We dice 200 mm silicon wafers on adhesive tape, and the rings we carry them in are wearing out. We need a reusable dicing frame: a flat ring that holds the stretched tape with the wafer at its centre, from mounting to die pick-up.

1. Volume: 4,000 a year, in lots of a few hundred.
2. Outline: our equipment takes the 10.5 inch size, 266.7 mm wide in both directions. Cassette slots and rails are 267.7 to 269.2 mm wide.
3. Location: the mounter has two fixed round pins, 3.2 mm in diameter and 127 mm apart, evenly either side of the centre line. The line through them lies 13.5 mm inside the frame's front edge. Small errors in pin spacing must not jam the frame.
4. Gripper: it takes the middle 80 mm of the front edge.
5. Rinser: the frame spins inside a clear circle of 320 mm.
6. Tape: at least 19 mm of free tape all round the wafer, and a flat band at least 10 mm wide all round to stick and trim it on.
7. Tape pull: 0.15 N per mm of opening edge when mounted, which may bend the frame by 0.1 mm at most; 1 N/mm when stretched in a clamp.
8. Handling: no lasting bend from a 100 N push in its plane, or from a knock of ten times gravity while gripped with a wafer on.
9. Flatness: within 0.25 mm, empty and free.
10. Mass: 160 g at most, as operators lift full cassettes.
11. Life: 200 uses. The tape cutter, a steel wheel, runs directly on the frame each time.
12. Surface: Ra 0.2 micron or better on the taped face, so that adhesive peels off clean. No edge may cut tape or gloves.
13. Environment: deionised water with surfactant and silicon dust, isopropanol, ultraviolet light, 20 to 80 °C.
14. Price: 25 dollars each or less.

# The design

**What the tape, the pins and the hands ask for**

1. **The loads are small, but the ring is thin.** Three cases matter.
   - Tape pulls inward at up to 1 N/mm with the frame clamped, and at 0.15 N/mm with it free.
   - An operator pushes with 100 N in the plane.
   - A gripper holds the front edge while the frame is knocked at ten times gravity. Frame, wafer and tape come to about 0.2 kg, so the knock is about 20 N.

**An outline that slides, spins and stays light**

2. **Four flats joined by arcs of one circle.** A plain round ring 266.7 mm across would be lighter, but it would touch a cassette slot at one point a side and could turn. A full square would guide well, but it measures 377 mm over its corners and can't spin in a 320 mm circle. Four flats on a 287 mm circle give straight sides about 106 mm long. Taking the arcs out to 320 mm would add about 50 g and break the mass limit.

3. **266.7 mm across both pairs of flats.** Hardening growth of about 0.1% adds 0.27 mm, cutting scatter 0.1 mm, and warming by 60 °C another 0.17 mm. The worst width is 267.24 mm, which leaves 0.46 mm in the narrowest slot.

4. **An opening of 242.4 mm.** The wafer leaves (242.4 − 200) / 2 = 21.2 mm of free tape. A larger opening would eat into the band behind the notches. That band is narrowest at the root of the step notch, at 11.7 mm, or 11.3 mm of flat face between the rounded edges. At the flats it is 12.15 mm wide and at the arcs 22.3 mm.

**Two pins, three contacts**

5. **One vee and one open step.** Two vees would need the pin spacing to match exactly; with any error the frame can't seat on all four flanks. So one pin seats in a 60 degree vee, which stops sliding both ways. The other meets a ledge parallel to the front flat, which stops turning. The ledge is open towards the rim, and its sloping inner wall stands 1.9 mm clear of the pin, so a small spacing error does no harm.

6. **Depths that keep the frame square.** The pin centres are 13.5 mm behind the front flat. The ledge lies one pin radius further, at 15.1 mm. A pin in a 60 degree vee sits two radii from the sharp corner, so that corner is drawn at 16.7 mm.

7. **Notch roots of radius 1 mm.** Sharp roots could crack in the quench. The radius must stay below the pin's 1.6 mm, or the pin would bottom in the root and miss the flanks. At 1 mm the pin clears the root by 0.6 mm. The outline's other corners take the same radius.

8. **A front flat of 90 mm** covers the gripper's 80 mm. A sloping shoulder at each end leads to the notch.

**Steel that stands up to the cutter**

9. **Martensitic stainless steel 420 (SUS420J2), hardened to 47 to 53 HRC.**
   - A moulded plastic frame would be scored by the cutter from the first use.
   - Annealed 304 resists rust better, but it yields at 200 to 250 MPa. The knock alone gives 20 N × 133 mm over two bands, each of section modulus 11.7 × 1.2² / 6 = 2.8 mm³: about 470 MPa, taken as plain bending.
   - Hardened 420 yields at about 1,300 MPa. I allow 0.6 of that, 780 MPa.

10. **The push in its plane.** For a ring squeezed across its diameter, the moment is 0.318 × 100 N × 127 mm = 4,040 N·mm. Over 1.2 × 11.7² / 6 = 27 mm³ this gives about 150 MPa. A notch root may triple that, to about 450 MPa.

11. **Thickness of 1.2 mm.** The tape pulls on one face, so it dishes the ring; I estimate 0.08 mm. That dishing grows with the inverse square of thickness, so 1.0 mm would give about 0.12 mm and miss the limit. At 1.5 mm the frame would weigh 180 g. At 1.2 mm it weighs 144 g.

**Making a flat, smooth ring 4,000 times a year**

12. **Laser-cut blanks.** A die cutting rim and opening together would need about 1,650 mm × 1.5 mm × 450 N/mm² = 1.1 MN, so a large tool and press. At 4,000 a year, in small lots, the tool wouldn't pay for itself. The laser asks only for one thickness and a flat outline.

13. **1.5 mm sheet, ground to 1.2 mm.** Sheet bought at 1.2 mm varies by several per cent and leaves nothing to clean up after hardening. Taking 0.15 mm off each face keeps the stresses balanced. It also rules out any raised feature.

14. **Edges of radius 0.2 mm on both faces, made in two ways.** The opening carries the taut tape, so a form wheel grinds off its laser-cut skin and rounds both edges. The rim and notches are only brushed. Grinding that long outline with its notches would take many minutes a frame, which the price doesn't allow.

**Order of making**

1. Laser cut with nitrogen from annealed sheet: opening first, at 241.9 mm, then the outline. Start the cut in scrap, away from the notches.
2. Harden in vacuum, gas quench, and temper between flat plates.
3. Grind both faces with the ring free in a carrier. A magnet would pull a bowed ring flat and let it spring back afterwards.
4. Grind the opening to 242.4 mm. The 0.25 mm a side covers 0.12 mm of growth and 0.05 mm of scatter.
5. Brush the rim and notches from both sides.
6. Polish both faces.
7. Passivate, wash, dry and bag.

There are no bought parts.

**Order of use (nothing to assemble)**

1. Lay the wafer face down on the chuck.
2. Lay the frame on the table and push it against the pins.
3. Hold it there until the table vacuum takes it.
4. Roll on the tape, trim it and peel off the waste.
5. Slide the frame into its cassette.

**Check against the brief**

1. Volume: not shown yet. No step needs a dedicated press tool, but the machine time per lot must be worked out for 4,000 a year.
2. Outline: met, 266.7 mm both ways, with 0.46 mm free at worst in the narrowest slot.
3. Pins: met by geometry; both pins touch with the frame square. Try the first samples on the mounter.
4. Gripper: met, about 90 mm of straight edge.
5. Rinser: met, 287 mm over the arcs.
6. Tape: met, 21.2 mm free against 19 mm, and a flat band of 11.3 mm at its narrowest against 10 mm.
7. Tape pull: the 0.08 mm of dishing, against 0.1 mm, is an estimate for a flat ring, to be tested. A ring already bowed bends further: with buckling at about 0.5 N/mm, the 0.2 mm of bow allowed by the order could grow by 0.2 × 0.15 / (0.5 − 0.15) = 0.09 mm. Added to the dishing, that is about 0.17 mm, over the limit. Work this out fully before release; unless it then passes, the frame must be ordered flatter, or thicker within the 160 g. At 1 N/mm, clamped, the mean stress is 121 N / (11.7 × 1.2 mm²) = 9 MPa. The uneven band adds some bending, but the total stays far below 780 MPa.
8. Handling: about 450 MPa for the push and 470 MPa for the knock, against 780 MPa; to be tested, the push for sideways buckling too. The knock isn't shown to pass: its sum leaves out the band's twist and the notch root, where a factor above 1.66 would break the limit. Work out both, and the buckling load, before release; if they fail, the band or the root radius must grow.
9. Flatness: ordered at 0.2 mm; to be tested on a surface plate.
10. Mass: met, 144 g against 160 g.
11. Life of 200 uses: to be tested with the cutter.
12. Surface: polish ordered at Ra 0.08 to 0.17 micron; to be tested. Edges have a 0.2 mm radius all round; the brushed ones need checking by touch.
13. Environment: passivated 420 suits it if frames are dried after washing. Left wet, they can rust; to be tested.
14. Price: not costed. Laser blanks, a stock sheet and a brushed rim serve it, but quotes must first confirm 25 dollars or less.

**Trade-offs I accept, and one open question**

- Pressed across its plane while resting on its side flats, the frame reaches the stress limit at an estimated 70 N. A hand's full force can bend it.
- Left free, the frame would buckle at an estimated 0.5 N/mm of tape pull, so it must stay clamped while the tape is stretched.
- The pins are symmetrical, so a frame turned over still seats. The unlike notches show which face is up, but they don't prevent the mistake.
- A round nest cut closely for a 266.7 mm frame with smaller corners, near 282 mm, won't take this one. This stays open: the buyer must say whether any machine has such a nest. If so, the arcs must come in.
- It doesn't fit cassettes or pre-cut tape for the 276 mm outline.

design.py (build123d, millimetres) builds the pieces and their assembly, and ends with product, the parts list, where each made piece names the folder of its shop programs. Its other words: bodies: what moves as one, the first standing still; order: each copy with the way it comes from, and how far; yearly: how many are made in a year; spec: the ratings, loads, sizes and flows of such a product.

FILE: design.py
"""Dicing frame for 200 mm wafers: one ring of hardened, ground and polished stainless steel."""
from math import radians, sin, tan

from build123d import *


WAFER_D = 200
ACROSS_FLATS = 266.7
OUTSIDE_D = 287
OPENING_D = 242.4
THICKNESS = 1.2
SHEET = 1.5  # before both faces are ground
CORNER_R = 1  # in the notch roots too: smaller than a pin, which must bear on the flanks
EDGE_R = 0.2  # broken all round, to spare tape and gloves
SLOT_PLAY = (1, 2.5)  # least and most, in the frame slots of a cassette

STEP_X = -60.4
VEE_X = 63.5
FLANK_ANGLE = 30  # from the centre line: the vee opens 60 degrees, the step 120
PIN_D = 3.2  # the machine's two locating pins
PIN_SPACING = 2 * VEE_X  # either side of the centre line
PIN_SETBACK = 13.5  # from the front flat to the line through both pins

# Front flat, with a sloping shoulder at each end
FRONT_FLAT = 90
SHOULDER_DEPTH = 5.5

FRONT_Y = -ACROSS_FLATS / 2
SHOULDER_Y = FRONT_Y + SHOULDER_DEPTH
FLANK_SLOPE = tan(radians(FLANK_ANGLE))

# The vee is deeper than the ledge, so that the frame lies square on the pins
PIN_Y = FRONT_Y + PIN_SETBACK
LEDGE_Y = PIN_Y + PIN_D / 2
VEE_Y = PIN_Y + PIN_D / 2 / sin(radians(FLANK_ANGLE))


def make_frame():
    with BuildPart() as frame:
        with BuildSketch() as plan:
            # Rim with four flats
            Circle(OUTSIDE_D / 2)
            Rectangle(ACROSS_FLATS, ACROSS_FLATS, mode=Mode.INTERSECT)
            # Step notch: its ledge stops the frame from turning
            Polygon(
                (-FRONT_FLAT / 2, FRONT_Y),
                (STEP_X + (LEDGE_Y - SHOULDER_Y) * FLANK_SLOPE, SHOULDER_Y),
                (STEP_X, LEDGE_Y),
                (-OUTSIDE_D / 2, LEDGE_Y),
                (-OUTSIDE_D / 2, FRONT_Y),
                align=None, mode=Mode.SUBTRACT,
            )
            # Vee notch: a pin seats on both flanks
            Polygon(
                (VEE_X + (VEE_Y - FRONT_Y) * FLANK_SLOPE, FRONT_Y),
                (VEE_X, VEE_Y),
                (VEE_X - (VEE_Y - SHOULDER_Y) * FLANK_SLOPE, SHOULDER_Y),
                (FRONT_FLAT / 2, FRONT_Y),
                align=None, mode=Mode.SUBTRACT,
            )
            # Rounded corners, and roots that don't crack in the quench
            fillet(plan.vertices(), CORNER_R)
            # Opening for the tape and the wafer
            Circle(OPENING_D / 2, mode=Mode.SUBTRACT)
        extrude(amount=THICKNESS)
        fillet(frame.faces().filter_by(Plane.XY).edges(), EDGE_R)
    return frame.part


if __name__ == "__main__":
    frame = make_frame()
    assembly = Compound(children=[
        Location((0, 0, 0)) * frame,  # Frame-1
    ])

product = {
    "name": "8 inch wafer dicing frame",
    "yearly": 4000,
    # The grade is SUS420J2
    "pieces": {"Frame": {"folder": "frame", "material": "stainless steel 420", "finish": "polished stainless steel"}},
    "bodies": {"frame": ["Frame-1"]},
    "order": [{"put": ["Frame-1"]}],
    "spec": {
        "size": [ACROSS_FLATS, ACROSS_FLATS, THICKNESS],
        "grams": 144,
        "wafer": WAFER_D,
        "mates": [
            ["Frame-1", f"side flats in cassette slots {ACROSS_FLATS + SLOT_PLAY[0]:g} to {ACROSS_FLATS + SLOT_PLAY[1]:g} wide"],
            ["Frame-1", f"vee and ledge on two pins of {PIN_D}, {PIN_SPACING:g} apart, {PIN_SETBACK} behind the front flat"],
            ["Frame-1", f"opening {OPENING_D} round the chuck for a {WAFER_D} wafer"],
            ["Frame-1", f"film frame {ACROSS_FLATS} across flats (10.5 inch outline)"],
        ],
        "limits": f"sold for {ACROSS_FLATS} equipment, "
                  "not for the cassettes, guides or pre-cut tape of the 276 outline",
        "wetted": ["Frame-1"],
        "meets": ["deionised water", "isopropanol"],
        "range_c": [20, 80],  # room to heated mounting table
    },
}
